We run driving and navigation trials for planetary research teams in an indoor soil yard, and we build our own test vehicles.
We need a six-wheeled planetary rover prototype for these trials.

1. Volume: two a year.
2. Ground: loose dry soil and rock. It must climb a 250 mm step and work on a 25° slope, up, down and across, with all six wheels carrying load on uneven ground.
3. Wheels: no rubber tread and no air, since results must carry over to a planet's surface. They should still give on rock.
4. Movement: at least 90 m/h on the level. It must turn on the spot and drive sideways without turning its body.
5. Size: within 2.0 m long, 1.55 m wide and 2.2 m high at any steering angle, to pass our yard door. Loose cables don't count.
6. Mass: at most 120 kg without payload. The yard crane lifts it by slings.
7. Payload: 10 kg of instruments on deck.
8. Vision: a stereo pair and a range camera that pan and tilt, with 1 kg to spare for another sensor. They must look from at least 1.7 m up and see the ground 1.5 m ahead of them.
9. Power: eight hours without a break. The yard has 230 V sockets behind a 30 mA breaker. Operators must read and cap the current at the rover.
10. Safety: anyone on the left or right can stop all motion by hand. Stopped or without power, it must stay where it is on a 25° slope.
11. Records: torque at each wheel, each steering angle and the suspension's position.
12. Environment: 10 to 30 °C, abrasive dust.
13. Service: a failed wheel drive comes off with hand tools, without disturbing the other wheels.
14. The maker is a small prototype engineering shop. It won't make moulds or press tools for this volume, and one fitter assembles each rover.

# The design

## What the slope and the step ask of each wheel

I size at the limits: 120 kg plus 11 kg of payload, or 1,285 N. Shared evenly, that is 214 N a wheel.

- **Slope.** 1,285 × sin 25° plus 10% rolling resistance is 660 N. Over six wheels at 127.5 mm radius, that is 14.0 N m each if all push equally.
- **Stall against a rock.** At 40 N m a wheel pushes with 40 / 0.1275 = 314 N, more than its own share of the weight.
- **Steering at rest on the level.** With friction of 0.8 on a patch about 100 mm square, 214 × 0.8 × 0.038 = 6.5 N m.

## Keeping six wheels on the ground

| Choice | Alternative | Why it loses |
|---|---|---|
| Three free bogies, one on each side and one across the rear | Rocker-bogie | It needs a differential across the body; a frame on three pivots settles without one |
| Rear bogie as a parallelogram | Single rear beam | At 20° it tilts each wheel too, and lifts one edge of a 100 mm tread by 34 mm |
| Steering axis through the wheel's centre | Axis over the leg, 73 mm inboard | A 314 N push would turn it with 23 N m, above the 20 N m peak |
| A controller at each leg | All controllers on deck | 18 cores to each leg instead of 5 |
| Mains and a bench supply | Battery | 150 W for 8 h is 1.2 kWh. That battery could be lighter than the 14 kg supply, but it needs charging and has no current display or limit knob |

The wheelbase is 1,400 mm and the track 1,100 mm. With 700 mm between a side bogie's wheels, a 250 mm difference needs 20.9°; the stops allow 25°. Across the rear it needs 13.1° of 20°. The pivot housings are 295 mm above the floor, so the body passes over the step.

Wheel loads are equal if the centre of mass lies over the middle axle. The three supports form a triangle, whose edge is then 550 × 700 / 1,185 = 325 mm away. Where a 25° slope falls square to that edge, the centre must stay below 325 / tan 25° = 697 mm. I estimate 520 mm, to be checked by tilting.

## Wheels without rubber

A rigid rim would meet rock on a line. Instead, a 0.7 mm spring-steel band hangs on twelve oval springs, each one 0.6 mm strip wound into three leaves. I estimate 7 to 11 mm of sink at 160 N. At 9 mm the patch is 2√(2 × 127.5 × 9) = 96 mm long. Two 185 mm discs stop the band after about 30 mm.

Twelve channel grousers give bite. The band's ends are lapped and riveted under one of them, because a weld would soften the strip.

## Twelve actuators from one cartridge

| Axis | Needs | Motor gives | Reducer rating |
|---|---|---|---|
| Wheel | 14.0 N m, up to 24 at the rear; 37.5 on the step | 15 rated, 40 peak | 24 N m |
| Steering | 6.5 N m; 10 at the rear on the slope | 7.8 rated, 20 peak | 7.8 N m |

The wheel motor gives 31.4 mN m/A × 0.85 A × 2,600 × 0.59 = 41 N m at its current limit. The controllers allow peaks for 5 s; these exceed the reducers' continuous ratings, so the supplier must confirm them.

Both axes use the same housing, seal retainer and pair of 55 × 68 × 7 angular-contact bearings. Steering loads them most: 314 N at 331 mm is 104 N m. With an assumed 30° contact angle the pair acts over 42 mm, so each bearing takes about 2.5 kN. That also needs the supplier's word.

Motor and wave generator sit on a sleeve that goes in last. The carrier's bore guides it, so the cup enters its toothed ring while still round.

## Pivots, links and frame

A side pivot carries 428 N at 34.5 mm from its first bearing. If both its wheels stall while driving sideways, they add 628 N at the ground, 330 mm lower. Together that bends the 25 mm axle with 222 N m, or 145 MPa. Its 6.1 mm cross hole, inside the beam, is still to be worked out. Two 6005 bearings stand 50 mm apart.

At the rear, a 25° climb can put 1,165 × (350 + 520 × tan 25°) / 1,050 / 2 = 330 N on each wheel. If one stalls, it bends its two link pins with at most (314 × 0.365 + 330 × 0.10) / 2 = 74 N m each. At 16 mm diameter that is 184 MPa, hence toughened steel.

The beams are 45 × 45 × 2 tube. A side beam with its bogie's whole load on one wheel sees 428 × 0.35 = 150 N m, or 32 MPa in the plain tube.

## Pieces for two rovers a year

| Family | Material | Process and what it asks |
|---|---|---|
| Frame, beams | 6061-T6 tube | Sawn and jig-drilled. Frame TIG-welded; pivot pads faced and drilled afterwards |
| Legs, brackets, pivot housings | 7075-T6 | Milled; inside corners take a cutter's radius |
| Hubs, housings, carriers, motor mounts | 6061-T6 | Turned, with related fits in one chucking |
| Shafts, axles, bearing nuts | Stainless 303 | Turned |
| Bands, wheel springs | Stainless 301 spring strip | Laser-cut, rolled, edges polished |
| Grousers | Stainless 304 | Laser-cut, folded |
| Link pins; bushes | 42CrMo4; phosphor bronze | Turned |
| Node boxes | 6061-T6 | Milled |
| Control box, lid | 5052-H32 | Laser-cut, folded |
| Boards | FR4 | Etched and populated |

Motors, reducers, bearings, seals, encoders, pan-tilt unit, cameras, computer and supply are bought.

## Cables that follow ±95° of steering

Three leads enter each steering cap through squeezed silicone bushes. Three more loop round the steering axis and run down the leg. The free loop is 305 mm at the side bogies and 330 mm at the rear, and a pin stops the shaft before it is taut. At the rear, another 150 mm of free length crosses the moving link.

## Stopping and holding

One stop button is on the control box's front wall, within reach from the left; the other is on the right deck rail. Each drops two relays in series and cuts all fourteen drives. Each wheel motor's winding is then shorted. This brakes but does not lock, because the gearing can be driven backwards. Each wheel motor therefore needs a spring-applied brake that only drive power releases. Its torque must be worked out, and it asks for a deeper drive cover and two more cores.

## Assembly and service

1. Build cartridges, close the gear cases, then insert the motors.
2. Weld, machine and paint the frame; bolt on the pivots and hang the beams.
3. Fit the rear end plugs dry, pin on the brackets, clamp them plumb and inject epoxy. The brackets act as the jig, so twist in the tubes doesn't bind the linkage.
4. Add steering units, legs, drives and wheels, then deck, supply, mast and head.

To change a drive, the fitter props up that corner, removes sixteen wheel screws, the cover and six M4 screws, unplugs three leads and frees them from their clips and ties.

## Check against the brief

| Need | Verdict |
|---|---|
| Two a year, one fitter | No moulds or press tools; assembly by one fitter to be tried on the first rover |
| 250 mm step | Travel and clearance met; torque **missed**, since the rear wheels climb with the nose 14° up, each under 1,285 × (350 + 520 × tan 14°) / 1,050 / 2 = 294 N. Lifting that up the face takes 37.5 N m, or 0.78 A. Through 16.4 Ω that slows the wheel to (24 − 0.78 × 16.4) / 0.0314 / 2,600 × 127.5 = 17.5 mm/s, so the lift lasts up to 250 / 17.5 = 14 s, and the motor may exceed 15 N m for only 5 s. Grip to be tested |
| 25° slope | **Missed** on torque: 14.0 of 15 N m is enough only if all wheels push equally, but on a climb the rear two can carry 330 N each, which leaves the other four 126 N on average. At equal grip each rear wheel then needs 330 × 660 / 1,165 × 0.1275 = 24 N m. Larger wheel motors, with mounts to suit, must give that continuously and the step's 37.5 N m for 14 s; the reducer's supplier must confirm both. The 10% rolling resistance is a guess and 24 N m is the reducer's whole rating, so the drag of the yard's soil must be measured before the motors are chosen. Grip, tipping and steering at a standstill on the slope are to be tested. That steering takes 330 × 0.8 × 0.038 = 10 N m at the rear, above the rated 7.8; past 5 s it needs a larger motor and reducer |
| Wheels | Met; spring life to be tested |
| 90 m/h | 13°/s gives 104 m/h without slip or sink; to be tested on loose soil |
| Turn on the spot, sideways | Met: 52° and 90° of 95° |
| Size | Met: about 1.7 × 1.37 × 2.0 m |
| 120 kg | Estimated at 90 kg; a piece-by-piece sum gives 101 kg. To be weighed |
| Slings | Threads on both front posts (M6) and the rear housing (M8); lifting eyes to suit aren't in the model yet. Proof lift to be done |
| Deck payload | Designed for 100 N; to be load-tested. Loose instruments could slide off on a 25° slope, where 100 × sin 25° = 42 N pulls them down. Four M5 rivet nuts in a 140 mm square on the clear deck, with screws and large washers, take their feet or the ends of a strap |
| Vision | Height and view met: tilt axis at 1.90 m; 60° down meets the ground 1.1 m ahead. The spare 1 kg may sit up to 250 mm from the tilt axis: that takes 9.81 × 0.25 = 2.5 N m, and the cameras and bar under 0.5, of the drive's 3 N m. Two M4 threads, 24 mm apart in the middle of the camera bar, take it on spacers 12 mm wide, which pass between the yoke's screws; its own screws may enter the bar by 6 mm at most |
| Eight hours, current | Met, on a tether: with all motors stalled, the rover draws 8.5 A of the supply's 20 A. Fuses and current limit must be reset for the larger motors |
| Stop from either side | Met by layout on the level; to be tested. On a slope it needs the brakes |
| Hold on 25° | **Missed**: creeps at an estimated 0.85 mm/s, so it must be chocked until the brakes are fitted |
| Records | Angles met, by six steering and three pivot encoders. Wheel torque is inferred from motor current; its accuracy is to be tested |
| 10 to 30 °C, dust | To be tested, once the control box's open corners and the rear link bushes are sealed |
| Drive change | Met |

Weak spots still open:

- A narrow ridge under both middle wheels brings the side bogies to their stops at about 225 mm; 250 mm needs 28° and so longer stop slots, unless the buyer settles for less.
- The rear link bushes are greased but unsealed, so each needs a dust seal.
- The tether limits range; the buyer must say how far trials go from a socket.
- The equipment leaves only about 200 × 200 mm of clear deck; the instruments' footprint is to be asked.

## Creep and weak wheel motors

The model that follows has neither the brakes nor the larger wheel motors yet. Both hold up its release.

design.py (build123d, millimetres) builds the pieces and their assembly, and ends with product, the parts list, where each made piece names the folder of its shop programs. Its other words: bodies: what moves as one, the first standing still; joins: how the copies of a body hold; joints: a tree, each at 0 in the pose drawn; stops: copies that meet at the end of a range; loops: pins that close a linkage; couples: gears, screws, belts and cables; rolls: how it runs on the floor; order: each copy with the way it comes from, and how far; show: about six seconds of the product at work; along: threaded on before the wire is fixed; carries: the load of its use; yearly: how many are made in a year; spec: the ratings, loads, sizes and flows of such a product; drives: what moves each axis; tools: tool points with their payload; harnesses: wires and cables with their ends, holds and runs, cut to length. Part 1 of 5:

FILE: design.py
"""Six-wheeled triple-bogie rover breadboard: x to the rear, y to its right, z up."""

import math
from collections import defaultdict
from dataclasses import dataclass

from build123d import *


# ---------------------------------------------------------------- main sizes
HALF_BASE, HALF_TRACK = 700, 550
BOGIE_X, BOGIE_Z, LINK_PITCH = -HALF_BASE / 2, 330, 70
LINK_REACH = 120  # rear beams to the rear steering axes
PIVOT_REACH = 130  # a beam's middle to its post's middle
SIDE_SWING, REAR_SWING, STEER_SWING = 25, 20, 95  # degrees each way
STEER = {"front left": -38, "middle left": 0, "rear left": 38, "front right": 36, "middle right": 0, "rear right": -32}
BEAM, BEAM_WALL = 45, 2
PLUG_PLAY = 0.4  # a side, for the tolerance of extruded tube; in the beams epoxy fills the gap
PLUG_LEAD, PLUG_CORNER = 1, 1.5  # chamfers; that of the long edges clears the tube's inside corners
PLUG = BEAM - 2 * (BEAM_WALL + PLUG_PLAY)
FRAME_TOP, DECK_TOP, MAST_X, HEAD_Z = 590, 808, -472, 1778

# ---------------------------------------------------------------- holes, profiles and other features
PITCH = {2: 0.4, 3: 0.5, 4: 0.7, 5: 0.8, 6: 1, 7: 0.75, 8: 1.25, 9: 0.5, 12: 1.75, 16: 1.5}
CLEAR = {2: 2.4, 3: 3.4, 4: 4.5, 5: 5.5, 6: 6.6, 8: 9}
PX, NX, PY, NY, PZ, NZ = (1, 0, 0), (-1, 0, 0), (0, 1, 0), (0, -1, 0), (0, 0, 1), (0, 0, -1)
ON_FOOT = (Align.CENTER, Align.CENTER, Align.MIN)
CUT = Mode.SUBTRACT
LEAD = 0.4  # lead-in chamfer


@dataclass
class Holes:
    """Like holes: their mouths, the way in, and "drill", "tap" or "ream"; seat is a counterbore, sink a countersink, floor the depth of a core that runs on."""
    at: list
    along: tuple
    d: float
    depth: float
    kind: str = "drill"
    through: bool = False
    seat: tuple = (0, 0)
    sink: float = 0
    floor: float = 0

    @property
    def core(self):
        return {"drill": self.d, "ream": round(self.d - 0.2, 1), "tap": round(self.d - PITCH.get(self.d, 0) + 0.001, 1)}[self.kind]

    @property
    def core_depth(self):
        return self.depth if self.through else self.floor or self.depth + {"drill": 0, "ream": 1, "tap": 2.5 * PITCH.get(self.d, 0)}[self.kind]

    def heads(self, lift=0):
        return [facing(Vector(p) + Vector(self.along) * (self.seat[1] - lift), -Vector(self.along)) for p in self.at]

    def threads(self):
        return [thread(self.d, p, Vector(p) + Vector(self.along) * self.depth) for p in self.at]


def clearance(at, along, size, depth, **more):
    return Holes(at, along, CLEAR[size], depth, through=True, **more)


def tapped(at, along, size, depth, through=False):
    return Holes(at, along, size, depth, "tap", through)


def thread(d, start, end, male=False, pitch=None):
    return {"male": male, "d": d, "pitch": pitch or PITCH[d], "from": list(start), "to": list(end)}


def polar(r, angle, z=0):
    return r * math.cos(math.radians(angle)), r * math.sin(math.radians(angle)), z


def circle_of(count, pcd, z, start=0):
    return [polar(pcd / 2, start + 360 * k / count, z) for k in range(count)]


def corners(x, y, z):
    return [(a * x, b * y, z) for a, b in ((1, 1), (-1, 1), (-1, -1), (1, -1))]


def facing(at, way):
    return Location(Plane(origin=at, z_dir=way))


def rod(d, z0, z1, at=(0, 0, 0), way=PZ, mode=Mode.ADD):
    with Locations(facing(Vector(at) + Vector(way) * z0, way)):
        Cylinder(d / 2, z1 - z0, align=ON_FOOT, mode=mode)


def block(x, y, z, mode=Mode.ADD):
    with Locations((sum(x) / 2, sum(y) / 2, sum(z) / 2)):
        Box(abs(x[1] - x[0]), abs(y[1] - y[0]), abs(z[1] - z[0]), mode=mode)


def square_plug(side, start, end, plane, both_ends=False, mode=Mode.ADD):
    """Along the plane's normal, with its long edges chamfered and a lead-in at its start."""
    with BuildPart(mode=Mode.PRIVATE) as plug:
        with BuildSketch(plane.offset(start)) as section:
            Rectangle(side, side)
            chamfer(section.vertices(), PLUG_CORNER)
        extrude(amount=end - start)
        chamfer(plug.faces().filter_by(plane).sort_by(Axis(plane.origin, plane.z_dir))[:1 + both_ends].edges(), PLUG_LEAD)
    add(plug.part, mode=mode)


def both(size, middle=0):
    return middle - size / 2, middle + size / 2


def drill(*groups):
    for h in groups:
        with Locations(*[facing(p, h.along) for p in h.at]):
            Cylinder(h.d / 2, h.depth, align=ON_FOOT, mode=CUT)
            if h.core_depth > h.depth:
                Cylinder(h.core / 2, h.core_depth, align=ON_FOOT, mode=CUT)
            if h.seat[0]:
                Cylinder(h.seat[0] / 2, h.seat[1], align=ON_FOOT, mode=CUT)
            if h.sink:
                Cone(h.sink / 2, h.d / 2, (h.sink - h.d) / 2, align=ON_FOOT, mode=CUT)


def contour(profile):
    """Radius and height all round a turned profile of (diameter, height) or (diameter, height, chamfer)."""
    points, out = [Vector(p[0] / 2, p[1]) for p in profile], []
    for k, p in enumerate(points):
        beside = (points[k - 1], points[(k + 1) % len(points)])
        out += [p + (q - p).normalized() * profile[k][2] for q in beside] if len(profile[k]) > 2 else [p]
    return [(round(p.X, 4), round(p.Y, 4)) for p in out]


def turned(profile):
    with BuildSketch(Plane.XZ, mode=Mode.PRIVATE) as half:
        Polygon(*contour(profile), align=None)
    revolve(half.sketch, Axis.Z)


def sleeve(bore, outside, z0, z1, edge=0.3):
    return [(outside, z0, edge), (outside, z1, edge), (bore, z1, edge), (bore, z0, edge)]


def turned_piece(profile, *holes):
    with BuildPart() as piece:
        turned(profile)
        drill(*holes)
    return piece.part


def channel(width, height, t, r, length, plane):
    """A bent U that stands on the plane's x axis and runs along its normal."""
    with BuildSketch(plane, mode=Mode.PRIVATE) as u:
        RectangleRounded(width, 2 * height, r + t, align=(Align.CENTER, Align.MIN))
        with Locations((0, t)):
            RectangleRounded(width - 2 * t, 2 * height, r, align=(Align.CENTER, Align.MIN), mode=CUT)
        Rectangle(width, height, align=(Align.CENTER, Align.MIN), mode=Mode.INTERSECT)
    extrude(u.sketch, length / 2, both=True)


# ---------------------------------------------------------------- wheel: z outward from its middle
# Band and springs are of spring strip 1.4310 +C1700 (EN 10151), which yields at about 1400 MPa. Each spring is one strip, wound three times round into an oval of three leaves.
# The wheel sinks 7 to 11 mm under 160 N. The leaves bear 600 MPa in a stall at 40 N m, 900 MPa with 360 N on the wheel as well, and 960 MPa on the stop discs.
BAND_R, WHEEL_W = 123, 100
BAND_T, LEAF_T, LEAVES, STRIP_GAP = 0.7, 0.6, 3, 0.05
LEAF_PITCH = LEAF_T + STRIP_GAP
CROWN_T = LEAVES * LEAF_PITCH - STRIP_GAP
ROOT_T = CROWN_T + LEAF_PITCH  # the strip's two ends lap under the clamp
GROUSERS, GROUSER_W, GROUSER_H, GROUSER_T, GROUSER_BEND = 12, 14, 4.5, 0.8, 0.8
AXLE_Z = BAND_R + GROUSER_H
RIVET_D, RIVET_HOLE = 2.5, 2.6
HUB_D, HUB_BORE, HUB_END, HUB_WEB, HUB_FLAT = 120, 108, WHEEL_W / 2, 38, 58.5
HUB_DISH, HUB_PILOT, HUB_CENTRE = HUB_END - 3, HUB_WEB + 3.5, 4
HUB_PCD, HUB_SCREWS, PILOT_D = 60, 16, 30
POCKETS, POCKET_R, POCKET_DEPTH, POCKET_RIB, POCKET_CORNER = 12, (37, 56), 7, 4, 3.2
DISC_D, DISC_T, DISC_Z, DISC_PCD, FLANGE_D, FLANGE_T = 185, 2, 26, 131, 139, 4
SPRINGS, SPRING_W, SPRING_TAIL, SPRING_CROWN = 3, 21, 12.5, 107
SPRING_TURNS = (10, 123, 47)  # degrees from the hub round to the band
ROLL_FLAT = 1  # straight between two rolled bends
SPRING_SCREW_Y, CLAMP_T = 8, 2
DRIVER_HOLE = 6  # in the crown, in line with each clamp screw
SPRING_Z = ((DISC_Z - FLANGE_T) / 2, HUB_END - SPRING_W / 2)  # a row on each side of a stop disc
RIVET_Z = sorted(side * z for side in (1, -1) for z in SPRING_Z)
SEAM_ANGLE, SEAM_RIVET_Z = 360 // GROUSERS, sorted(side * z for side in (1, -1) for z in (18, 31, 44))
LAP_ANGLE, LAP_DROP, LAP_BEND = 6, BAND_T + STRIP_GAP, 60  # the band's ends are lapped and riveted under a grouser, so that no weld softens it
SPRING_ROWS = {1: [0, 120, 240], -1: [60, 180, 300]}
RIVET_ROWS = {a: SEAM_RIVET_Z if a == SEAM_ANGLE else RIVET_Z for a in range(0, 360, 360 // GROUSERS)}

HUB = [(HUB_D, -HUB_END, 0.5), (HUB_D, -DISC_Z), (FLANGE_D, -DISC_Z), (FLANGE_D, FLANGE_T - DISC_Z), (HUB_D, FLANGE_T - DISC_Z),
       (HUB_D, DISC_Z - FLANGE_T), (FLANGE_D, DISC_Z - FLANGE_T), (FLANGE_D, DISC_Z), (HUB_D, DISC_Z), (HUB_D, HUB_END, 0.5),
       (51, HUB_END), (45, HUB_DISH), (0, HUB_DISH), (0, HUB_PILOT), (PILOT_D, HUB_PILOT), (PILOT_D, HUB_WEB, LEAD),
       (HUB_BORE - 10, HUB_WEB), (HUB_BORE - 10, HUB_WEB - 4), (HUB_BORE, HUB_WEB - 4), (HUB_BORE, -HUB_END, 0.5)]
HUB_FACE_HOLES = clearance(circle_of(HUB_SCREWS, HUB_PCD, HUB_END), NZ, 3, HUB_END - HUB_WEB, seat=(6, 5))
HUB_DISC_HOLES = {side: tapped([polar(DISC_PCD / 2, a, side * DISC_Z) for a in SPRING_ROWS[-side]], (0, 0, -side), 3, FLANGE_T, True) for side in SPRING_ROWS}
HUB_SPRING_HOLES = [tapped([tuple(Vector(HUB_FLAT, y, side * z).rotate(Axis.Z, a)) for y in both(2 * SPRING_SCREW_Y)], polar(-1, a), 3, 8, side * z < DISC_Z)
                    for side, row in SPRING_ROWS.items() for a in row for z in SPRING_Z]
DISC_HOLES = clearance(circle_of(SPRINGS, DISC_PCD, DISC_T), NZ, 3, DISC_T)
CLAMP_HOLES = clearance([(0, y, CLAMP_T) for y in both(2 * SPRING_SCREW_Y)], NZ, 3, CLAMP_T)


def make_hub():
    with BuildPart() as hub:
        turned(HUB)
        with Locations(facing((0, 0, HUB_DISH), NZ)):  # centre mark
            Cone(HUB_CENTRE / 2, 0, HUB_CENTRE / 2, align=ON_FOOT, mode=CUT)
        with BuildSketch(Plane.XY.offset(HUB_END)):
            Circle(POCKET_R[1])
            Circle(POCKET_R[0], mode=CUT)
            with PolarLocations(sum(POCKET_R) / 2, POCKETS):
                Rectangle(POCKET_R[0], POCKET_RIB, mode=CUT)
            fillet(vertices(), POCKET_CORNER)
        extrude(amount=-POCKET_DEPTH, mode=CUT)
        for side, row in SPRING_ROWS.items():
            with PolarLocations(0, SPRINGS, row[0]):
                block((HUB_FLAT, HUB_D), both(FLANGE_D), (0, side * HUB_END), CUT)
        drill(HUB_FACE_HOLES, *HUB_DISC_HOLES.values(), *HUB_SPRING_HOLES)
    return hub.part


def make_stop_disc():
    with BuildPart() as disc:
        rod(DISC_D, 0, DISC_T)
        Hole(HUB_D / 2 + 0.45)
        drill(DISC_HOLES)
    return disc.part


def rolled_strip(start, way, path, thickness, width):
    """A strip on edge, whose middle follows (straight, radius, degrees to the right) from start."""
    with BuildLine(mode=Mode.PRIVATE) as edge:
        for side in both(thickness):
            at, heading = start + way.rotate(Axis.Z, 90) * side, way
            for straight, radius, turn in path:
                if straight:
                    at = Line(at, at + heading * straight) @ 1
                if turn:
                    at, heading = JernArc(at, heading, radius + side, -turn) @ 1, heading.rotate(Axis.Z, -turn)
        Line(at, at + heading.rotate(Axis.Z, -90) * thickness)
        Line(*[start + way.rotate(Axis.Z, 90) * side for side in both(thickness)])
    with BuildSketch(Plane.XY.offset(-width / 2), mode=Mode.PRIVATE) as section:
        make_face(edge.edges())
    extrude(section.sketch, width, dir=PZ)


def spring_radii(at_hub, at_band):
    """The three radii with which half a turn goes from this layer on the hub's flat to that layer under the band."""
    a, b = (math.radians(sum(SPRING_TURNS[:k])) for k in (1, 2))
    crown, height = SPRING_CROWN - at_band * LEAF_PITCH, BAND_R - BAND_T - LEAF_T - HUB_FLAT - (at_hub + at_band) * LEAF_PITCH
    rise = height - ROLL_FLAT * (math.sin(a) + math.sin(b)) - crown * (1 + math.cos(b))
    back = crown * math.sin(b) - SPRING_TAIL - ROLL_FLAT * (math.cos(a) + math.cos(b))
    p, q, u, v = 1 - math.cos(a), math.cos(a) - math.cos(b), math.sin(a), math.sin(b) - math.sin(a)
    return (rise * v - q * back) / (p * v - q * u), (p * back - u * rise) / (p * v - q * u), crown


def spring_path():
    """From the outer end, which lies on the hub, to the inner end, which lies under the clamp."""
    path, (a1, a2, a3), root = [], SPRING_TURNS, 2 * SPRING_TAIL
    for k in range(LEAVES):
        (out1, out2, crown), (back1, back2, _) = spring_radii(k, k), spring_radii(k + 1, k)
        path += [(root, out1, a1), (ROLL_FLAT, out2, a2), (ROLL_FLAT, crown, 2 * a3), (ROLL_FLAT, back2, a2), (ROLL_FLAT, back1, a1)]
    return [*path, (root, 0, 0)]


def make_wheel_spring():
    with BuildPart() as spring:
        rolled_strip(Vector(HUB_FLAT + LEAF_T / 2, -SPRING_TAIL), Vector(PY), spring_path(), LEAF_T, SPRING_W)
        for y in both(2 * SPRING_SCREW_Y):
            rod(CLEAR[3], 0, DISC_D / 2, at=(0, y, 0), way=PX, mode=CUT)
            rod(DRIVER_HOLE, DISC_D / 2, BAND_R, at=(0, y, 0), way=PX, mode=CUT)
        rod(RIVET_HOLE, DISC_D / 2, BAND_R, way=PX, mode=CUT)
    return spring.part


def make_spring_clamp():
    with BuildPart() as clamp:
        with BuildSketch():
            RectangleRounded(SPRING_W, 2 * SPRING_TAIL - 1, 1.5)
        extrude(amount=CLAMP_T)
        drill(CLAMP_HOLES)
    return clamp.part


def band_path():
    """From the outer end round to a short bend and a flat, which lead the inner end under it."""
    radius = BAND_R - BAND_T / 2
    centre, inner = math.hypot(radius - LAP_BEND, ROLL_FLAT), radius - LAP_DROP - LAP_BEND
    dip = math.degrees(math.asin(ROLL_FLAT / centre) + math.acos(inner / centre))
    return [(0, radius, 360 - dip), (ROLL_FLAT, LAP_BEND, dip), (math.sqrt(centre**2 - inner**2), radius - LAP_DROP, LAP_ANGLE)]


def make_tread_band():
    start = SEAM_ANGLE + LAP_ANGLE / 2
    with BuildPart() as band:
        rolled_strip(Vector(polar(BAND_R - BAND_T / 2, start)), Vector(polar(1, start - 90)), band_path(), BAND_T, WHEEL_W)
        with Locations(*[facing(polar(BAND_R, a, z), polar(1, a)) for a, row in RIVET_ROWS.items() for z in row]):
            Cylinder(RIVET_HOLE / 2, 4, mode=CUT)
    return band.part


def grouser(rivets):
    with BuildPart() as piece:
        channel(GROUSER_W, GROUSER_H, GROUSER_T, GROUSER_BEND, WHEEL_W, Plane.YZ)
        with Locations(*[(x, 0) for x in rivets]):
            Hole(RIVET_HOLE / 2)
    return piece.part


def make_grouser():
    return grouser(RIVET_Z)


def make_seam_grouser():
    return grouser(SEAM_RIVET_Z)


# ---------------------------------------------------------------- actuators: z from the shaft's shoulder toward the motor
RING_D, RING_L, RING_PCD, RING_SCREWS, SPIGOT_D, SPIGOT_Z = 80, 21.5, 74, 9, 65, 20
OUT_BORE, OUT_OD, OUT_W = 55, 68, 7  # thin-section angular contact bearings, back to back
SEAL_D, SEAL_W, RETAINER_T, NUT_D, NUT_FACE_D, NUT_T, NUT_PITCH = 58, 2.5, 3.5, 64, 60.5, 4, 0.75
NUT_Z = 2 * OUT_W
SHAFT_END = NUT_Z + NUT_T
NUT_SLOTS, NUT_SLOT_W, NUT_SLOT_R, NUT_SLOT_DEPTH = 4, 4, 28.5, 1.5  # a castellated socket reaches them outside the encoder ring
ENCODER_BORE, ENCODER_D, ENCODER_T, ENCODER_Z, ENCODER_PRESS = 53, 60, 1.2, SHAFT_END + 0.2, 0.05  # pressed on the shaft with retaining compound; the nut, backed off, lifts it from its seat
GEARHEAD_D, MOTOR_PCD, MOTOR_BOSS, MOTOR_SHAFT, MOTOR_PLATE = 22, 19, 14, 6, 2.5
CUP_BORE = 11
SHIM_T = 0.15  # diamond friction shim under each cup: its six M3 then hold three times the peak torque
FIT = 0.04  # comes off a plain pilot
GEAR_FIT, CUP_FIT = 0.01, 0.005  # come off the pilots of a gear set, which keep its cup within 0.015 of the circular spline's middle
MOUNT_WALL = 1.5  # of a motor mount, which slides into its carrier greased; the Oldham coupling takes up its play
SEAT_FIT = 0.01  # interference of a bearing ring that a shoulder and a nut or retainer also hold


@dataclass
class CupSet:
    """Catalogue sizes of a strain wave cup set, the height of its output face, and the bore that its wave generator passes."""
    od: float
    width: float
    pcd: float
    screws: int
    cup: float
    pitch_d: float
    boss: float
    boss_t: float
    boss_pcd: float
    hub: float
    hub_rise: float
    floor: float
    hub_gap: float
    bore: float
    pilot: float = 0

    def __post_init__(self):
        self.seat = self.floor + self.cup
        self.back = self.seat + self.width
        self.plate = self.back + self.hub_rise + self.hub_gap
        self.motor = self.plate + MOTOR_PLATE
        self.set_screw = self.back + self.hub_rise / 2
        self.spline_holes = Holes(circle_of(self.screws, self.pcd, self.seat), PZ, 3.5, self.width, through=True)
        self.spline_threads = tapped(circle_of(self.screws, self.pcd, self.back), PZ, 3, 7)
        self.face = self.floor - SHIM_T
        self.boss_holes = Holes(circle_of(6, self.boss_pcd, self.face), PZ, 3.5, SHIM_T + self.boss_t, through=True)
        self.cup_threads = tapped(circle_of(6, self.boss_pcd, self.face), NZ, 3, 5.7)
        self.washer_top = self.floor + 5
        self.washer_holes = clearance(circle_of(6, self.boss_pcd, self.washer_top), NZ, 3, self.washer_top - self.floor - self.boss_t)
        self.motor_holes = clearance(circle_of(4, MOTOR_PCD, self.plate, 45), PZ, 2, MOTOR_PLATE)
        self.shaft_tip = self.seat + 0.5 - self.motor
        self.shaft_thread = tapped([(0, 0, self.shaft_tip)], PZ, 3, 6)
        self.washer = [(CUP_BORE - CUP_FIT, self.floor - 3, LEAD), (CUP_BORE - CUP_FIT, self.floor + self.boss_t), (self.boss, self.floor + self.boss_t, 0.3),
                       (self.boss, self.washer_top, 0.3), (0, self.washer_top), (0, self.floor - 3)]
        self.socket_end = self.floor - 4
        self.socket = [(CUP_BORE, self.face, LEAD), (CUP_BORE, self.socket_end), (0, self.socket_end)]
        self.room = self.bore - 2 * MOUNT_WALL

    def mount(self, flange_d, seat, top):
        """A flanged sleeve with the motor on its floor. The carrier's bore guides it before the wave generator meets the cup."""
        return [(self.bore - FIT, self.plate, LEAD), (self.bore - FIT, seat), (flange_d, seat, 0.3), (flange_d, top, LEAD), (self.room, top, LEAD),
                (self.room, self.motor), (MOTOR_BOSS, self.motor, 0.3), (MOTOR_BOSS, self.plate)]


CUP_17 = CupSet(60, 6.5, 54, 12, 21.4, 43.18, 27.2, 3.5, 19, 18.8, 4.6, floor=0.5, hub_gap=2.5, bore=45)
CUP_14 = CupSet(50, 6, 44, 6, 18.5, 35.56, 23, 3, 17, 14.6, 4, floor=-19, hub_gap=1, bore=35, pilot=38)
DRIVE_SHOULDER, STEER_SHOULDER = 24.5, 324  # from the wheel's middle; above the floor

# The retainer's spigot clamps the outer rings against a shim under the housing's shoulder. The shim is chosen for each measured pair, from 0.6 to 1.1 in steps of 0.05,
# so that the retainer's flange stands 0.04 to 0.09 off the housing before its screws are tightened. The shaft's height then doesn't depend on the rings' width.
HOUSING_FACE, RETAINER_NIP, BEARING_SHIM_D, BEARING_SHIM_T = -1, 0.04, OUT_OD - 0.5, 0.6
HOUSING_SEAT, HOUSING_SHOULDER = OUT_OD - SEAT_FIT, NUT_Z + BEARING_SHIM_T
BEARING_HOUSING = [(RING_D, HOUSING_FACE, 0.3), (RING_D, RING_L, 0.3), (SPIGOT_D, RING_L, LEAD), (SPIGOT_D, HOUSING_SHOULDER), (HOUSING_SEAT, HOUSING_SHOULDER),
                   (HOUSING_SEAT, HOUSING_FACE, 0.3)]
HOUSING_HOLES = Holes(circle_of(RING_SCREWS, RING_PCD, HOUSING_FACE), PZ, 3.2, RING_L - HOUSING_FACE, through=True)
SEAL_RETAINER = [(RING_D, -RETAINER_T, 0.2), (RING_D, HOUSING_FACE, 0.2), (HOUSING_SEAT - FIT, HOUSING_FACE), (HOUSING_SEAT - FIT, RETAINER_NIP, 0.3),
                 (SPIGOT_D, RETAINER_NIP, 0.2), (SPIGOT_D, -SEAL_W), (SEAL_D + 1, -SEAL_W), (SEAL_D + 1, -RETAINER_T)]
RETAINER_HOLES = Holes(circle_of(RING_SCREWS, RING_PCD, -RETAINER_T), PZ, 3.2, RETAINER_T + HOUSING_FACE, through=True)
NUT_OUTSIDE = [(NUT_FACE_D, NUT_Z, 0.2), (NUT_FACE_D, NUT_Z + 0.6), (NUT_D, NUT_Z + 0.6, 0.2), (NUT_D, SHAFT_END, 0.2)]
SHAFT_RELIEF = (OUT_BORE - 1.2, NUT_Z - 1.7, NUT_Z - 0.2)
OUT_SEAT = OUT_BORE + SEAT_FIT
SHAFT_NECK = [(SEAL_D, 0, 0.3), (OUT_SEAT, 0), (OUT_SEAT, SHAFT_RELIEF[1]), SHAFT_RELIEF[:2], SHAFT_RELIEF[::2], (OUT_SEAT, SHAFT_RELIEF[2])]

WHEEL_SEAT = DRIVE_SHOULDER - HUB_WEB
DRIVE_SHAFT = [(PILOT_D - FIT, WHEEL_SEAT - 3, LEAD), (PILOT_D - FIT, WHEEL_SEAT), (67, WHEEL_SEAT, LEAD), (67, -RETAINER_T - 1, LEAD), (SEAL_D, -RETAINER_T - 1),
               *SHAFT_NECK, (OUT_SEAT, SHAFT_END, 0.5), (46, SHAFT_END, LEAD), (46, CUP_17.face), *CUP_17.socket, (0, WHEEL_SEAT - 3)]
WHEEL_THREADS = tapped(circle_of(HUB_SCREWS, HUB_PCD, WHEEL_SEAT), PZ, 3, 6)
STEER_FOOT, STEER_PILOT, ARM_PCD, SPLINE_ROOM = -23, 5, 47, CUP_14.seat - 3.5
STEERING_SHAFT = [(PILOT_D - FIT, STEER_FOOT - STEER_PILOT, LEAD), (PILOT_D - FIT, STEER_FOOT), (SEAL_D, STEER_FOOT, LEAD), *SHAFT_NECK, (OUT_SEAT, ENCODER_Z, 0.4),
                  (ENCODER_BORE + ENCODER_PRESS, ENCODER_Z), (ENCODER_BORE + ENCODER_PRESS, ENCODER_Z + ENCODER_T, 0.3), (CUP_14.od + 1, ENCODER_Z + ENCODER_T, 0.3),
                  (CUP_14.od + 1, SPLINE_ROOM), (38, SPLINE_ROOM, LEAD), (38, CUP_14.face), *CUP_14.socket, (0, STEER_FOOT - STEER_PILOT)]
ARM_THREADS = tapped(circle_of(6, ARM_PCD, STEER_FOOT), PZ, 4, 9)
SHAFT_PIN_D, SHAFT_PIN_L, SHAFT_PIN_SEAT, SHAFT_PIN_FIT = 4, 10, 6, 0.02
ARM_DOWEL = Holes([(0, ARM_PCD / 2, STEER_FOOT)], PZ, SHAFT_PIN_D - SHAFT_PIN_FIT, SHAFT_PIN_SEAT, "ream")  # clocks the leg, so that the encoder's zero holds
END_STOP_T, END_STOP_BORE, END_STOP_SCREWS = 5, SEAL_D + 1, range(3, 7)
STEER_PIN_HOLES = {side: Holes([(side * SEAL_D / 2, 0, -7)], (-side, 0, 0), SHAFT_PIN_D - SHAFT_PIN_FIT, SHAFT_PIN_SEAT, "ream") for side in (1, -1)}  # one for each hand of leg
END_STOP_HOLES = Holes([circle_of(RING_SCREWS, RING_PCD, -RETAINER_T - END_STOP_T)[k] for k in END_STOP_SCREWS], PZ, 3.2, END_STOP_T, through=True)

LEG_IN, LEG_PLATE, LEG_OUT, LEG_RECESS = 56, 8, 90, 2  # the leg's faces, from the wheel's middle
CARRIER_D, CARRIER_BORE, CARRIER_PCD, CARRIER_FLANGE = 66, CUP_17.room, 54, 28
DRIVE_END, DRIVE_FLANGE_T = DRIVE_SHOULDER + LEG_IN + LEG_RECESS, 6  # the motor mount's flange lies between carrier and leg
CARRIER_END = DRIVE_END - DRIVE_FLANGE_T
SPIGOT = [(SPIGOT_D - GEAR_FIT, SPIGOT_Z, LEAD), (SPIGOT_D - GEAR_FIT, RING_L)]
DRIVE_CARRIER = [*SPIGOT, (RING_D, RING_L, 0.3), (RING_D, CARRIER_FLANGE, 0.3), (CARRIER_D - FIT, CARRIER_FLANGE), (CARRIER_D - FIT, CARRIER_END, 0.3),
                 (CUP_17.bore, CARRIER_END, LEAD), (CUP_17.bore, CUP_17.back), (CUP_17.od, CUP_17.back), (CUP_17.od, SPIGOT_Z, LEAD)]
CARRIER_RING_THREADS = tapped(circle_of(RING_SCREWS, RING_PCD, RING_L), PZ, 3, CARRIER_FLANGE - RING_L, True)
CARRIER_LEG_THREADS = tapped(circle_of(6, CARRIER_PCD, CARRIER_END, 30), NZ, 4, 10)
CARRIER_MOUNT_THREADS = tapped(circle_of(3, CARRIER_PCD, CARRIER_END), NZ, 3, 7)
DRIVE_MOUNT = CUP_17.mount(CARRIER_D - FIT, CARRIER_END, DRIVE_END)
DRIVE_MOUNT_HOLES = clearance(circle_of(3, CARRIER_PCD, DRIVE_END), NZ, 3, DRIVE_FLANGE_T, seat=(6, 3.5))
MOUNT_LEG_HOLES = clearance(circle_of(6, CARRIER_PCD, DRIVE_END, 30), NZ, 4, DRIVE_FLANGE_T)

STEER_LID, CAP_D, CAP_NECK, CAP_STEP, CAP_TOP, CAP_WALL, CAP_PCD = 27, 57, 48, 55, 68, 2, 39
CAP_SEAT, CAP_ROOF, CAP_POCKET = STEER_LID - 1, CAP_TOP - 10, GEARHEAD_D + 1
CAP_CORD, CAP_GROOVE = 1.5, (CAP_D + 2.4, 2)  # O-ring between cap and bracket, squeezed 20%
READER_W, READER_Y, READER_Z = 12, (18, 30), 19.8
READER_SCREW, READER_LEAD = (3, 21.5), (-2.5, 21)
READER_ROOM = READER_W + 0.6
STEERING_CARRIER = [(CUP_14.od, CUP_14.back, 0.3), (CUP_14.od, SPIGOT_Z), *SPIGOT, (RING_D - FIT, RING_L, 0.3),
                    (RING_D - FIT, STEER_LID, LEAD), (CAP_D + FIT, STEER_LID, 0.3), (CAP_D + FIT, CAP_SEAT), (CUP_14.bore, CAP_SEAT, LEAD),
                    (CUP_14.bore, CUP_14.plate), (CUP_14.pilot, CUP_14.plate), (CUP_14.pilot, CUP_14.back, 0.3)]
STEER_FLANGE_D, STEER_FLANGE_T = 52, 7
STEER_MOUNT_TOP = CAP_SEAT + STEER_FLANGE_T
STEERING_MOUNT = CUP_14.mount(STEER_FLANGE_D, CAP_SEAT, STEER_MOUNT_TOP)
STEER_MOUNT_HOLES = clearance(circle_of(3, CUP_14.pcd, STEER_MOUNT_TOP), NZ, 3, STEER_FLANGE_T)
STEER_MOUNT_THREADS = tapped(circle_of(3, CUP_14.pcd, CAP_SEAT), NZ, 3, 6.5)
STEER_RING = circle_of(RING_SCREWS, RING_PCD, RING_L)
STEER_RING_THREADS = tapped(STEER_RING[::3], PZ, 3, STEER_LID - RING_L, True)
STEER_RING_HOLES = Holes(STEER_RING[1::3] + STEER_RING[2::3], PZ, 3.2, STEER_LID - RING_L, through=True)
CAP_THREADS = tapped(circle_of(3, CAP_PCD, STEER_MOUNT_TOP, 30), NZ, 3, STEER_FLANGE_T, True)
READER_THREAD = tapped([(*READER_SCREW, READER_Z)], NZ, 2, 4.5)
STEERING_CAP = [(CAP_D, CAP_SEAT, LEAD), (CAP_D, CAP_STEP, 1), (CAP_NECK, CAP_STEP), (CAP_NECK, CAP_TOP, 1), (0, CAP_TOP), (0, CAP_TOP - CAP_WALL),
                (CAP_POCKET, CAP_TOP - CAP_WALL), (CAP_POCKET, CAP_ROOF, LEAD), (CAP_NECK - 2 * CAP_WALL, CAP_ROOF), (CAP_NECK - 2 * CAP_WALL, CAP_STEP - CAP_WALL),
                (CAP_D - 2 * CAP_WALL, CAP_STEP - CAP_WALL), (CAP_D - 2 * CAP_WALL, CAP_SEAT, 0.3)]
CAP_HOLES = clearance(circle_of(3, CAP_PCD, CAP_TOP, 30), NZ, 3, CAP_TOP - CAP_ROOF)

# Each steering lead passes a stuffing box in the cap's roof. A hollow screw squeezes its rubber bush from 5 to 4.6 long, which seals it and necks the 3.5 jacket by 0.3.
STEER_LEADS = [polar(16.5, angle)[:2] for angle in (210, 90, 330)]  # motor, angle sensor, encoder
CABLE_BUSH_BORE, CABLE_BUSH_L, CABLE_HOLE = 3.2, 4.6, 4
GLAND_THREAD, GLAND_REACH, GLAND_FLATS, GLAND_HEAD, GLAND_RELIEF = 7, 4, 8, (1.5, 4), 5.9  # M7 x 0.75; heights from the cap's top
STUFFING_BOXES = Holes([(*p, CAP_TOP) for p in STEER_LEADS], NZ, GLAND_THREAD, GLAND_REACH + 1.2, "tap", floor=GLAND_REACH + CABLE_BUSH_L)
CAP_CABLE_HOLES = Holes(STUFFING_BOXES.at, NZ, CABLE_HOLE, CAP_TOP - CAP_ROOF, through=True)
GLAND_SCREW = [(GLAND_THREAD, -GLAND_REACH, 0.5), (GLAND_THREAD, 0), (GLAND_RELIEF, 0), (GLAND_RELIEF, GLAND_HEAD[0]), (GLAND_FLATS + 1, GLAND_HEAD[0]),
               (GLAND_FLATS + 1, GLAND_HEAD[1], 0.3), (CABLE_HOLE, GLAND_HEAD[1], 0.5), (CABLE_HOLE, -GLAND_REACH)]

COVER_D, COVER_BORE, COVER_H, COVER_T, COVER_PCD, COVER_NOTCH = 95, 80, 13, 2, 87, (14, 8.5)
DRIVE_COVER = [(COVER_D, 0, 0.3), (COVER_D, COVER_H, 0.5), (0, COVER_H), (0, COVER_H - COVER_T), (COVER_BORE, COVER_H - COVER_T), (COVER_BORE, 0, 0.3)]
COVER_HOLES = clearance(circle_of(6, COVER_PCD, COVER_H, 30), NZ, 3, COVER_H, seat=(6, 3))


def make_bearing_housing():
    return turned_piece(BEARING_HOUSING, HOUSING_HOLES)


def make_seal_retainer():
    return turned_piece(SEAL_RETAINER, RETAINER_HOLES)


def make_bearing_shim():
    with BuildPart() as shim:
        rod(BEARING_SHIM_D, 0, BEARING_SHIM_T)
        Hole(SPIGOT_D / 2)
    return shim.part


def make_bearing_nut():
    with BuildPart() as nut:
        turned([*NUT_OUTSIDE, (OUT_BORE, SHAFT_END, 0.2), (OUT_BORE, NUT_Z, 0.2)])
        with BuildSketch(Plane.XY.offset(SHAFT_END)):
            with PolarLocations(NUT_SLOT_R + NUT_SLOT_W, NUT_SLOTS):
                SlotOverall(2 * NUT_SLOT_W, NUT_SLOT_W)
        extrude(amount=-NUT_SLOT_DEPTH, mode=CUT)
    return nut.part


def make_drive_shaft():
    return turned_piece(DRIVE_SHAFT, WHEEL_THREADS, CUP_17.cup_threads)


def make_steering_shaft():
    return turned_piece(STEERING_SHAFT, ARM_THREADS, ARM_DOWEL, CUP_14.cup_threads, *STEER_PIN_HOLES.values())


def make_steering_stop():
    """A sector under the retainer. The shaft's pin meets its ends before the cable loop is taut."""
    with BuildPart() as stop:
        with BuildSketch(Plane.XY.offset(-RETAINER_T)):
            Circle(RING_D / 2)
            Circle(END_STOP_BORE / 2, mode=CUT)
            for side in (1, -1):
                with Locations(Rot(0, 0, side * (STEER_SWING + 90)) * Pos(SHAFT_PIN_D / 2, 0)):
                    Rectangle(RING_D, 2 * RING_D, align=(Align.MIN, Align.CENTER), mode=Mode.INTERSECT)
        extrude(amount=-END_STOP_T)
        drill(END_STOP_HOLES)
    return stop.part


def make_drive_cup_washer():
    return turned_piece(CUP_17.washer, CUP_17.washer_holes)


def make_steering_cup_washer():
    return turned_piece(CUP_14.washer, CUP_14.washer_holes)


def make_drive_carrier():
    return turned_piece(DRIVE_CARRIER, CARRIER_RING_THREADS, CUP_17.spline_threads, CARRIER_LEG_THREADS, CARRIER_MOUNT_THREADS)


def make_drive_motor_mount():
    return turned_piece(DRIVE_MOUNT, CUP_17.motor_holes, DRIVE_MOUNT_HOLES, MOUNT_LEG_HOLES)


def make_steering_carrier():
    with BuildPart() as carrier:
        turned(STEERING_CARRIER)
        with BuildSketch(Plane.XY.offset(READER_Z)):  # pocket of the angle sensor
            RectangleRounded(READER_ROOM, READER_Y[1] + 0.4, 2.2, align=(Align.CENTER, Align.MIN))
        extrude(amount=STEER_LID, mode=CUT)
        drill(STEER_RING_THREADS, STEER_RING_HOLES, CUP_14.spline_threads, STEER_MOUNT_THREADS, READER_THREAD)
    return carrier.part


def make_steering_motor_mount():
    with BuildPart() as mount:
        turned(STEERING_MOUNT)
        with BuildSketch(Plane.XY.offset(CAP_SEAT)):  # notch over the angle sensor
            with Locations((0, READER_Y[0])):
                RectangleRounded(READER_ROOM, READER_Y[1], 2.2, align=(Align.CENTER, Align.MIN))
        extrude(amount=STEER_FLANGE_T, mode=CUT)
        drill(CUP_14.motor_holes, STEER_MOUNT_HOLES, CAP_THREADS)
    return mount.part


def make_steering_cap():
    return turned_piece(STEERING_CAP, CAP_HOLES, STUFFING_BOXES, CAP_CABLE_HOLES)


def make_gland_screw():
    with BuildPart() as screw:
        turned(GLAND_SCREW)
        hexagon(GLAND_FLATS, -GLAND_REACH, GLAND_HEAD[1], Mode.INTERSECT)
    return screw.part


def make_drive_cover():
    with BuildPart() as cover:
        turned(DRIVE_COVER)
        block((0, COVER_D), both(COVER_NOTCH[0]), (0, COVER_NOTCH[1]), CUT)
        drill(COVER_HOLES)
    return cover.part


# ---------------------------------------------------------------- leg: the arm about the steering shaft's foot with y inboard, the post about the axle with y up
ARM_Z = STEER_SHOULDER + STEER_FOOT
LEG_W, ARM_TOP, ARM_BOTTOM, ARM_REBATE = 56, -5, -18, 2
ARM_PILOT, ARM_POCKET = STEER_PILOT + 0.5, 4
POST_RING, POST_TAPER, POST_BLEND, POST_POCKET = 105, (90, 112), 9, 22
POST_TOP = ARM_Z + ARM_BOTTOM + ARM_REBATE - AXLE_Z
POST_SCREWS = [(x, y) for x in both(36) for y in (LEG_IN + 8, LEG_OUT - 8)]
ARM_SHAFT_HOLES = clearance(circle_of(6, ARM_PCD, ARM_BOTTOM), PZ, 4, -ARM_BOTTOM, seat=(8, 9))
ARM_DOWEL_HOLE = Holes([(0, ARM_PCD / 2, 0)], NZ, SHAFT_PIN_D + SHAFT_PIN_FIT, 5, "ream")
ARM_POST_HOLES = clearance([(x, y, ARM_TOP) for x, y in POST_SCREWS], NZ, 5, ARM_TOP - ARM_BOTTOM - ARM_REBATE, seat=(9, 4))
POST_ARM_THREADS = tapped([(x, POST_TOP, -y) for x, y in POST_SCREWS], NY, 5, 11)
POST_DRIVE_HOLES = clearance(circle_of(6, CARRIER_PCD, -LEG_IN - LEG_PLATE, 30), PZ, 4, LEG_PLATE)
POST_COVER_THREADS = tapped(circle_of(6, COVER_PCD, -LEG_IN - LEG_PLATE, 30), PZ, 3, LEG_PLATE, True)
CLIP_REACH, CLIP_BORE, CLIP_T = 10, 7, 1  # P-clip: from its screw to the cable, its bore and its band
ARM_NOSE = 1 - LEG_W / 2
ARM_CLIP_THREAD = tapped([(0, ARM_NOSE, ARM_BOTTOM + 4)], PY, 4, 8)
POST_CLIP_THREADS = {side: tapped([(side * LEG_W / 2, POST_TAPER[1] + 4, -LEG_OUT + 11.5)], (-side, 0, 0), 4, 7.5) for side in (1, -1)}


def make_leg_arm():
    with BuildPart() as arm:
        with BuildSketch(Plane.XY.offset(ARM_BOTTOM)):
            Circle(LEG_W / 2)
            Rectangle(LEG_W, LEG_OUT, align=(Align.CENTER, Align.MIN))
        extrude(amount=ARM_TOP - ARM_BOTTOM)
        rod(LEG_W, ARM_TOP, 0)
        block(both(LEG_W), (-LEG_W, ARM_NOSE), (ARM_BOTTOM, 0), CUT)
        rod(PILOT_D, -ARM_PILOT, 0, mode=CUT)
        chamfer(arm.faces().sort_by(Axis.Z)[-1].inner_wires()[0].edges(), LEAD)
        block(both(LEG_W), (LEG_IN, LEG_OUT), (ARM_BOTTOM, ARM_BOTTOM + ARM_REBATE), CUT)
        with BuildSketch(Plane.XY.offset(ARM_TOP)):
            with Locations((0, 43)):
                RectangleRounded(LEG_W - 16, 20, 5.5)
        extrude(amount=-ARM_POCKET, mode=CUT)
        drill(ARM_SHAFT_HOLES, ARM_DOWEL_HOLE, ARM_POST_HOLES, ARM_CLIP_THREAD)
    return arm.part


def make_leg_post():
    back = -LEG_IN - LEG_PLATE
    with BuildPart() as post:
        with BuildSketch(Plane.XY.offset(back)) as plate:
            Circle(POST_RING / 2)
            Rectangle(LEG_W, POST_TOP, align=(Align.CENTER, Align.MIN))
            fillet(plate.vertices().filter_by(lambda v: 1 < v.Y < POST_RING / 2), POST_BLEND)
        extrude(amount=LEG_PLATE)
        with BuildSketch(Plane.YZ):
            Polygon((POST_TAPER[0], back), (POST_TAPER[1], -LEG_OUT), (POST_TOP, -LEG_OUT), (POST_TOP, back), align=None)
        extrude(amount=LEG_W / 2, both=True)
        fillet(post.edges().filter_by(Axis.X).filter_by(lambda e: abs(e.center().Y - POST_TAPER[0]) < 0.1), POST_BLEND)
        rod(CARRIER_D, -LEG_IN - LEG_RECESS, -LEG_IN, mode=CUT)
        chamfer(post.faces().sort_by(Axis.Z)[-1].inner_wires()[0].edges(), LEAD)
        rod(CARRIER_BORE, back, -LEG_IN, mode=CUT)
        with BuildSketch(Plane.XY.offset(-LEG_IN)):  # lightening pocket toward the wheel
            with Locations((0, POST_TAPER[1] + 12)):
                RectangleRounded(LEG_W - 24, 28, 8.5)
        extrude(amount=-POST_POCKET, mode=CUT)
        drill(POST_ARM_THREADS, POST_DRIVE_HOLES, POST_COVER_THREADS, *POST_CLIP_THREADS.values())
    return post.part


# ---------------------------------------------------------------- steering brackets: about the steering axis at beam height, the beam toward -x
BRACKET_W, BRACKET_BACK, BRACKET_WEB, GUSSET_T, BRACKET_CORNER = 92, -65, 12, 5, 8.5
BRACKET_SEAT = STEER_SHOULDER + STEER_LID - BOGIE_Z
SHELF, SHELF_HOLE = (BRACKET_SEAT - 4, BRACKET_SEAT + 6), CAP_D + 1
BRACKET_LOW, BRACKET_HIGH, TANG_L = -27, LINK_PITCH + 24, 62
NODE_OVERHANG, NODE_BOLT_X, NODE_BOLT_Y = 25, (-105, -140), 7
NODE_DROP = 5  # a side node box's foot below the beam's middle
BARREL_D, BARREL_PCD, BARREL_RECESS = 40, 32, 2
BRACKET_THREADS = tapped([(x, y, BRACKET_SEAT) for x, y, _ in STEER_RING_HOLES.at], PZ, 3, SHELF[1] - BRACKET_SEAT, True)
TANG_THREADS = [tapped([(NODE_OVERHANG + x, side * PLUG / 2, NODE_BOLT_Y - NODE_DROP) for x in NODE_BOLT_X], (0, -side, 0), 5, 10) for side in (1, -1)]
BRACKET_CLIP_THREADS = {side: tapped([(BRACKET_BACK + BRACKET_WEB / 2, side * BRACKET_W / 2, LINK_PITCH / 2)], (0, -side, 0), 4, 8) for side in (1, -1)}
TANG_HOLE = Holes([(NODE_OVERHANG + sum(NODE_BOLT_X) / 2, PLUG / 2, 0)], NY, 24, PLUG, through=True)
BARREL_HOLES = clearance([(BRACKET_BACK + BRACKET_WEB, y, z + up) for up in (0, LINK_PITCH) for y, z, _ in circle_of(4, BARREL_PCD, 0, 45)], NX, 4, BRACKET_WEB)


def bracket(top):
    web = BRACKET_BACK + BRACKET_WEB
    with BuildSketch(Plane.XZ, mode=Mode.PRIVATE) as cheek:
        above = [(-2, SHELF[1]), (web + 3, top)] if top > SHELF[1] else [(-8, top)]
        Polygon((BRACKET_BACK, BRACKET_LOW), (web + 6, BRACKET_LOW), (-8, SHELF[0]), *above, (BRACKET_BACK, top), align=None)
        with Locations((BRACKET_BACK, SHELF[0])):
            Rectangle(BRACKET_W / 2 - BRACKET_BACK, SHELF[1] - SHELF[0], align=Align.MIN)
        fillet(cheek.vertices().filter_by(lambda v: abs(v.X) < 10), BRACKET_CORNER)
    extrude(cheek.sketch, BRACKET_W, both=True)
    with BuildSketch(mode=Mode.PRIVATE) as plan:
        Circle(BRACKET_W / 2)
        Rectangle(-BRACKET_BACK, BRACKET_W, align=(Align.MAX, Align.CENTER))
    extrude(plan.sketch, BRACKET_HIGH, both=True, mode=Mode.INTERSECT)
    for z, amount in ((SHELF[0], -BRACKET_HIGH), (SHELF[1], BRACKET_HIGH)):
        with BuildSketch(Plane.XY.offset(z), mode=Mode.PRIVATE) as room:
            with Locations((web, 0)):
                RectangleRounded(2 * BRACKET_W, BRACKET_W - 2 * GUSSET_T, BRACKET_CORNER, align=(Align.MIN, Align.CENTER))
        extrude(room.sketch, amount, mode=CUT)
    recess(RING_D, (0, 0, SHELF[0]), PZ, BRACKET_SEAT - SHELF[0])
    rod(SHELF_HOLE, *SHELF, mode=CUT)
    recess(CAP_GROOVE[0], (0, 0, BRACKET_SEAT), PZ, CAP_GROOVE[1])
    drill(BRACKET_THREADS)


def recess(d, at, way, depth):
    with Locations(facing(at, way)):
        Cylinder(d / 2, depth, align=ON_FOOT, mode=CUT)
        Cone(d / 2 + LEAD, d / 2, LEAD, align=ON_FOOT, mode=CUT)


def make_side_bracket():
    with BuildPart() as piece:
        bracket(SHELF[1])
        square_plug(PLUG, BRACKET_BACK - TANG_L, BRACKET_BACK, Plane.YZ)
        drill(TANG_HOLE, *TANG_THREADS)
    return piece.part

def make_rear_bracket():
    with BuildPart() as piece:
        bracket(BRACKET_HIGH)
        for z in (0, LINK_PITCH):
            recess(BARREL_D, (BRACKET_BACK, 0, z), PX, BARREL_RECESS)
        drill(BARREL_HOLES, *BRACKET_CLIP_THREADS.values())
    return piece.part


# ---------------------------------------------------------------- beams and pivots: x along the beam, y up, z toward the frame
AXLE_D, PIVOT_OD, PIVOT_W, PIVOT_SHOULDER, PIVOT_SPREAD = 25, 47, 12, 41, 50  # bearing 6005
PIVOT_FACE, PIVOT_LIP, PAD_T, HOUSING_W, HOUSING_H = BEAM / 2 + 3, 3, 8, 90, 70
PAD_BOLT_SPAN = 74  # leaves 6.5 between the washers and the post for its 4 mm fillet weld; the bolts are tightened to 18 N m
PIVOT_BORE = PIVOT_OD + 0.02  # G7: the outer rings, whose load stands still, slide in by hand, and lie between the housing's lip and the pivot ring on the pad
PIVOT_BACK = PIVOT_REACH - BEAM / 2 - PAD_T
PIVOT_SEATS = (PIVOT_FACE + PIVOT_LIP, PIVOT_FACE + PIVOT_LIP + PIVOT_SPREAD)
LOCKNUT_Z, LOCKNUT_T = PIVOT_SEATS[1] + PIVOT_W, 7
SENSOR_Z, SENSOR_D, SENSOR_SPAN = 60, 12, 26
STOP_R, STOP_D, STOP_SLOT, STOP_DEPTH, INSERT_L, INSERT_SCREW = 31, 8, 8.4, 6, 84, 32
SIDE_BEAM_L, REAR_BEAM_L = HALF_BASE + 2 * BRACKET_BACK, 2 * HALF_TRACK + 40
REAR_NODE_END, REAR_NODE_BOLT = HALF_TRACK - 40, 5  # the box ends short of the lower link pin's nut, which swings toward it as the bogie tilts
STOP_L, STOP_SEAT, DOWEL_PRESS = 30, 19.5, 0.03
PIN_D, JOURNAL_D, BUSH_D = 16, 20, 24  # a stalled rear wheel bends each of its two link pins with 74 N m
BUSH_PRESS, BUSH_PLAY, END_FLOAT = 0.07, 0.09, 0.1  # pressing the bush in takes half of its play
END_PLUG_L, END_CAP_T, END_SCREW = 90, 3, 60
BEAM_END = REAR_BEAM_L / 2 - HALF_TRACK  # beyond the link pin
# The insert lies against the beam's top and back walls, to which its screws draw it. The axle's collar passes the front wall and seats on the insert, so the tube has no part in lining up their cross holes.
INSERT_REAR, INSERT_FACE = both(PLUG, -PLUG_PLAY)
AXLE_COLLAR, LINK_WASHER_D = 31, 30

AXLE_SEAT, AXLE_PITCH, AXLE_RELIEF = AXLE_D + SEAT_FIT, 1.5, (AXLE_D - 2.2, LOCKNUT_Z - 3, LOCKNUT_Z)
PIVOT_AXLE = [(AXLE_D - FIT, -18, 1), (AXLE_D - FIT, INSERT_FACE), (AXLE_COLLAR, INSERT_FACE, 0.3), (AXLE_COLLAR, PIVOT_SEATS[0], 0.3), (AXLE_SEAT, PIVOT_SEATS[0]),
              (AXLE_SEAT, AXLE_RELIEF[1]), AXLE_RELIEF[:2], AXLE_RELIEF[::2], (AXLE_SEAT, LOCKNUT_Z), (AXLE_SEAT, PIVOT_BACK - 1.5, 1), (0, PIVOT_BACK - 1.5), (0, -18)]
AXLE_HOLE = Holes([(0, AXLE_D / 2, 0)], NY, 6.1, AXLE_D, through=True)
PIVOT_SPACER = sleeve(AXLE_D + 0.1, AXLE_COLLAR, PIVOT_SEATS[0] + PIVOT_W, PIVOT_SEATS[1])
PIVOT_RING = sleeve(PIVOT_SHOULDER, PIVOT_OD - 0.1, LOCKNUT_Z, PIVOT_BACK - END_FLOAT)  # the pad's bolts put no thrust on the balls
INSERT_BOLT = Holes([(0, PLUG / 2 + PLUG_PLAY, 0)], NY, 6.1, PLUG, through=True)
INSERT_TOP = tapped([(x, PLUG / 2 + PLUG_PLAY, 0) for x in both(2 * INSERT_SCREW)], NY, 4, 10)
INSERT_UNDER = tapped([(x, PLUG_PLAY - PLUG / 2, 0) for x in both(2 * INSERT_SCREW)], PY, 4, 11)
INSERT_BACK = tapped([(x, 0, INSERT_REAR) for x in both(2 * INSERT_SCREW)], PZ, 6, 11.5)
INSERT_STOPS = Holes([(x, 0, INSERT_FACE) for x in both(2 * STOP_R)], NZ, STOP_D - DOWEL_PRESS, STOP_SEAT, "ream")
BEAM_BOLT = clearance([(0, BEAM / 2, 0)], NY, 6, BEAM)
BEAM_AXLE = Holes([(0, 0, BEAM / 2)], NZ, AXLE_COLLAR + 1, BEAM_WALL, through=True)
BEAM_TOP = clearance([(x, BEAM / 2, 0) for x in both(2 * INSERT_SCREW)], NY, 4, BEAM_WALL)
BEAM_UNDER = clearance([(x, -BEAM / 2, 0) for x in both(2 * INSERT_SCREW)], PY, 4, BEAM_WALL)
BEAM_PLATE = (100, BEAM - 4, 3)
BEAM_PLATE_HOLES = clearance([(x, 0, BEAM_PLATE[2]) for x in both(2 * INSERT_SCREW)], NZ, 4, BEAM_PLATE[2])
BEAM_BACK = clearance([(x, 0, -BEAM / 2) for x in both(2 * INSERT_SCREW)], PZ, 6, BEAM_WALL)
BEAM_STOPS = Holes([(x, 0, BEAM / 2) for x in both(2 * STOP_R)], NZ, STOP_D + 0.5, BEAM_WALL, through=True)
BEAM_GLUE = Holes([(x, -BEAM / 2, 0) for x in both(INSERT_L / 2)], PY, 3, BEAM_WALL, through=True)  # the insert goes in dry, and its epoxy is injected here
# The end plugs are bonded in place, with the rear brackets as their jig
# They go in dry and float; each link pin's washers pass the tube's walls with 1 mm all round and are drawn up on the plug alone, which so takes its line from the pin.
# With the brackets clamped plumb and square, epoxy is injected from above and below, and takes up the tubes' twist and bow. Once it is hard, a screw locks each plug.
BEAM_PINS = [Holes([(x, 0, side * BEAM / 2) for x in both(2 * HALF_TRACK)], (0, 0, -side), d, BEAM_WALL, through=True) for side, d in ((1, 26), (-1, LINK_WASHER_D + 2))]
BEAM_END_GLUE = [Holes([(end * (HALF_TRACK - x), side * BEAM / 2, 0) for end in (1, -1) for x in (0, END_SCREW)], (0, -side, 0), 3, BEAM_WALL, through=True) for side in (1, -1)]
BEAM_END_SCREWS = Holes([(x, 0, -BEAM / 2) for x in both(2 * (HALF_TRACK - END_SCREW))], PZ, 7.5, BEAM_WALL, through=True)
BEAM_ENDS = [*BEAM_PINS, *BEAM_END_GLUE, BEAM_END_SCREWS]
SIDE_NODE_HOLES = clearance([(end * (HALF_BASE / 2 + NODE_OVERHANG + x), NODE_BOLT_Y - NODE_DROP, BEAM / 2) for end in (1, -1) for x in NODE_BOLT_X], NZ, 5, BEAM_WALL)
REAR_NODE_HOLES = Holes([(end * (REAR_NODE_END + x), REAR_NODE_BOLT, BEAM / 2) for end in (1, -1) for x in NODE_BOLT_X], NZ, 7, BEAM_WALL, through=True)
BEAMS = {"Side beam": (SIDE_BEAM_L, [BEAM_BOLT, BEAM_AXLE, BEAM_GLUE, BEAM_TOP, BEAM_UNDER, BEAM_STOPS, SIDE_NODE_HOLES]),
         "Upper rear beam": (REAR_BEAM_L, [BEAM_BOLT, BEAM_AXLE, BEAM_GLUE, BEAM_TOP, BEAM_STOPS, *BEAM_ENDS, REAR_NODE_HOLES]),
         "Lower rear beam": (REAR_BEAM_L, [BEAM_BOLT, BEAM_AXLE, BEAM_GLUE, BEAM_BACK, *BEAM_ENDS])}
TUBE_CORNER = 1.5
END_PLUG_HOLE = Holes([(0, 0, PLUG / 2)], NZ, PIN_D, PLUG, "ream", True)
END_PLUG_THREAD = tapped([(-END_SCREW, 0, -PLUG / 2)], PZ, 6, 14)
END_PLUG_HOLLOW = Holes([(-END_SCREW / 2, PLUG / 2, 0)], NY, 32, PLUG, through=True)

# The link joints have z from the beam's middle toward the bracket.
BARREL_Z = (BEAM / 2 + 3.5, LINK_REACH + BRACKET_BACK + BARREL_RECESS)
LINK_SEAT = BARREL_Z[0] + 3
BUSH_END = LINK_SEAT + 23.5
LINK_SHOULDER, LINK_HEAD = BARREL_Z[0] - END_FLOAT, BUSH_END + END_FLOAT
LINK_BARREL = [(BARREL_D - FIT, BARREL_Z[0], 1.5), (BARREL_D - FIT, BARREL_Z[1], LEAD), (BUSH_D, BARREL_Z[1], LEAD), (BUSH_D, LINK_SEAT),
               (JOURNAL_D + 0.6, LINK_SEAT), (JOURNAL_D + 0.6, BARREL_Z[0], 0.3)]
BARREL_THREADS = tapped(circle_of(4, BARREL_PCD, BARREL_Z[1], 45), NZ, 4, 12)
LINK_BUSH = sleeve(JOURNAL_D, BUSH_D + BUSH_PRESS, LINK_SEAT, BUSH_END)
LINK_WASHER = sleeve(PIN_D + 0.1, LINK_WASHER_D, PLUG / 2, LINK_SHOULDER, 0.2)
PIN_END, PIN_HEAD_D, PIN_HEAD_T, PIN_THREAD, PIN_RELIEF = -43, BUSH_D - 0.4, 4, 12, (9.4, -21, -18)
PIN_SLOT = 2.6  # a screwdriver holds the pin while its nut is tightened
LINK_PIN = [(PIN_THREAD, PIN_END, 1), (PIN_THREAD, PIN_RELIEF[1]), PIN_RELIEF[:2], PIN_RELIEF[::2], (PIN_D - 0.02, PIN_RELIEF[2], LEAD), (PIN_D - 0.02, LINK_SHOULDER),
            (JOURNAL_D - BUSH_PLAY, LINK_SHOULDER, 0.3), (JOURNAL_D - BUSH_PLAY, LINK_HEAD), (PIN_HEAD_D, LINK_HEAD), (PIN_HEAD_D, LINK_HEAD + PIN_HEAD_T, LEAD),
            (0, LINK_HEAD + PIN_HEAD_T), (0, PIN_END)]
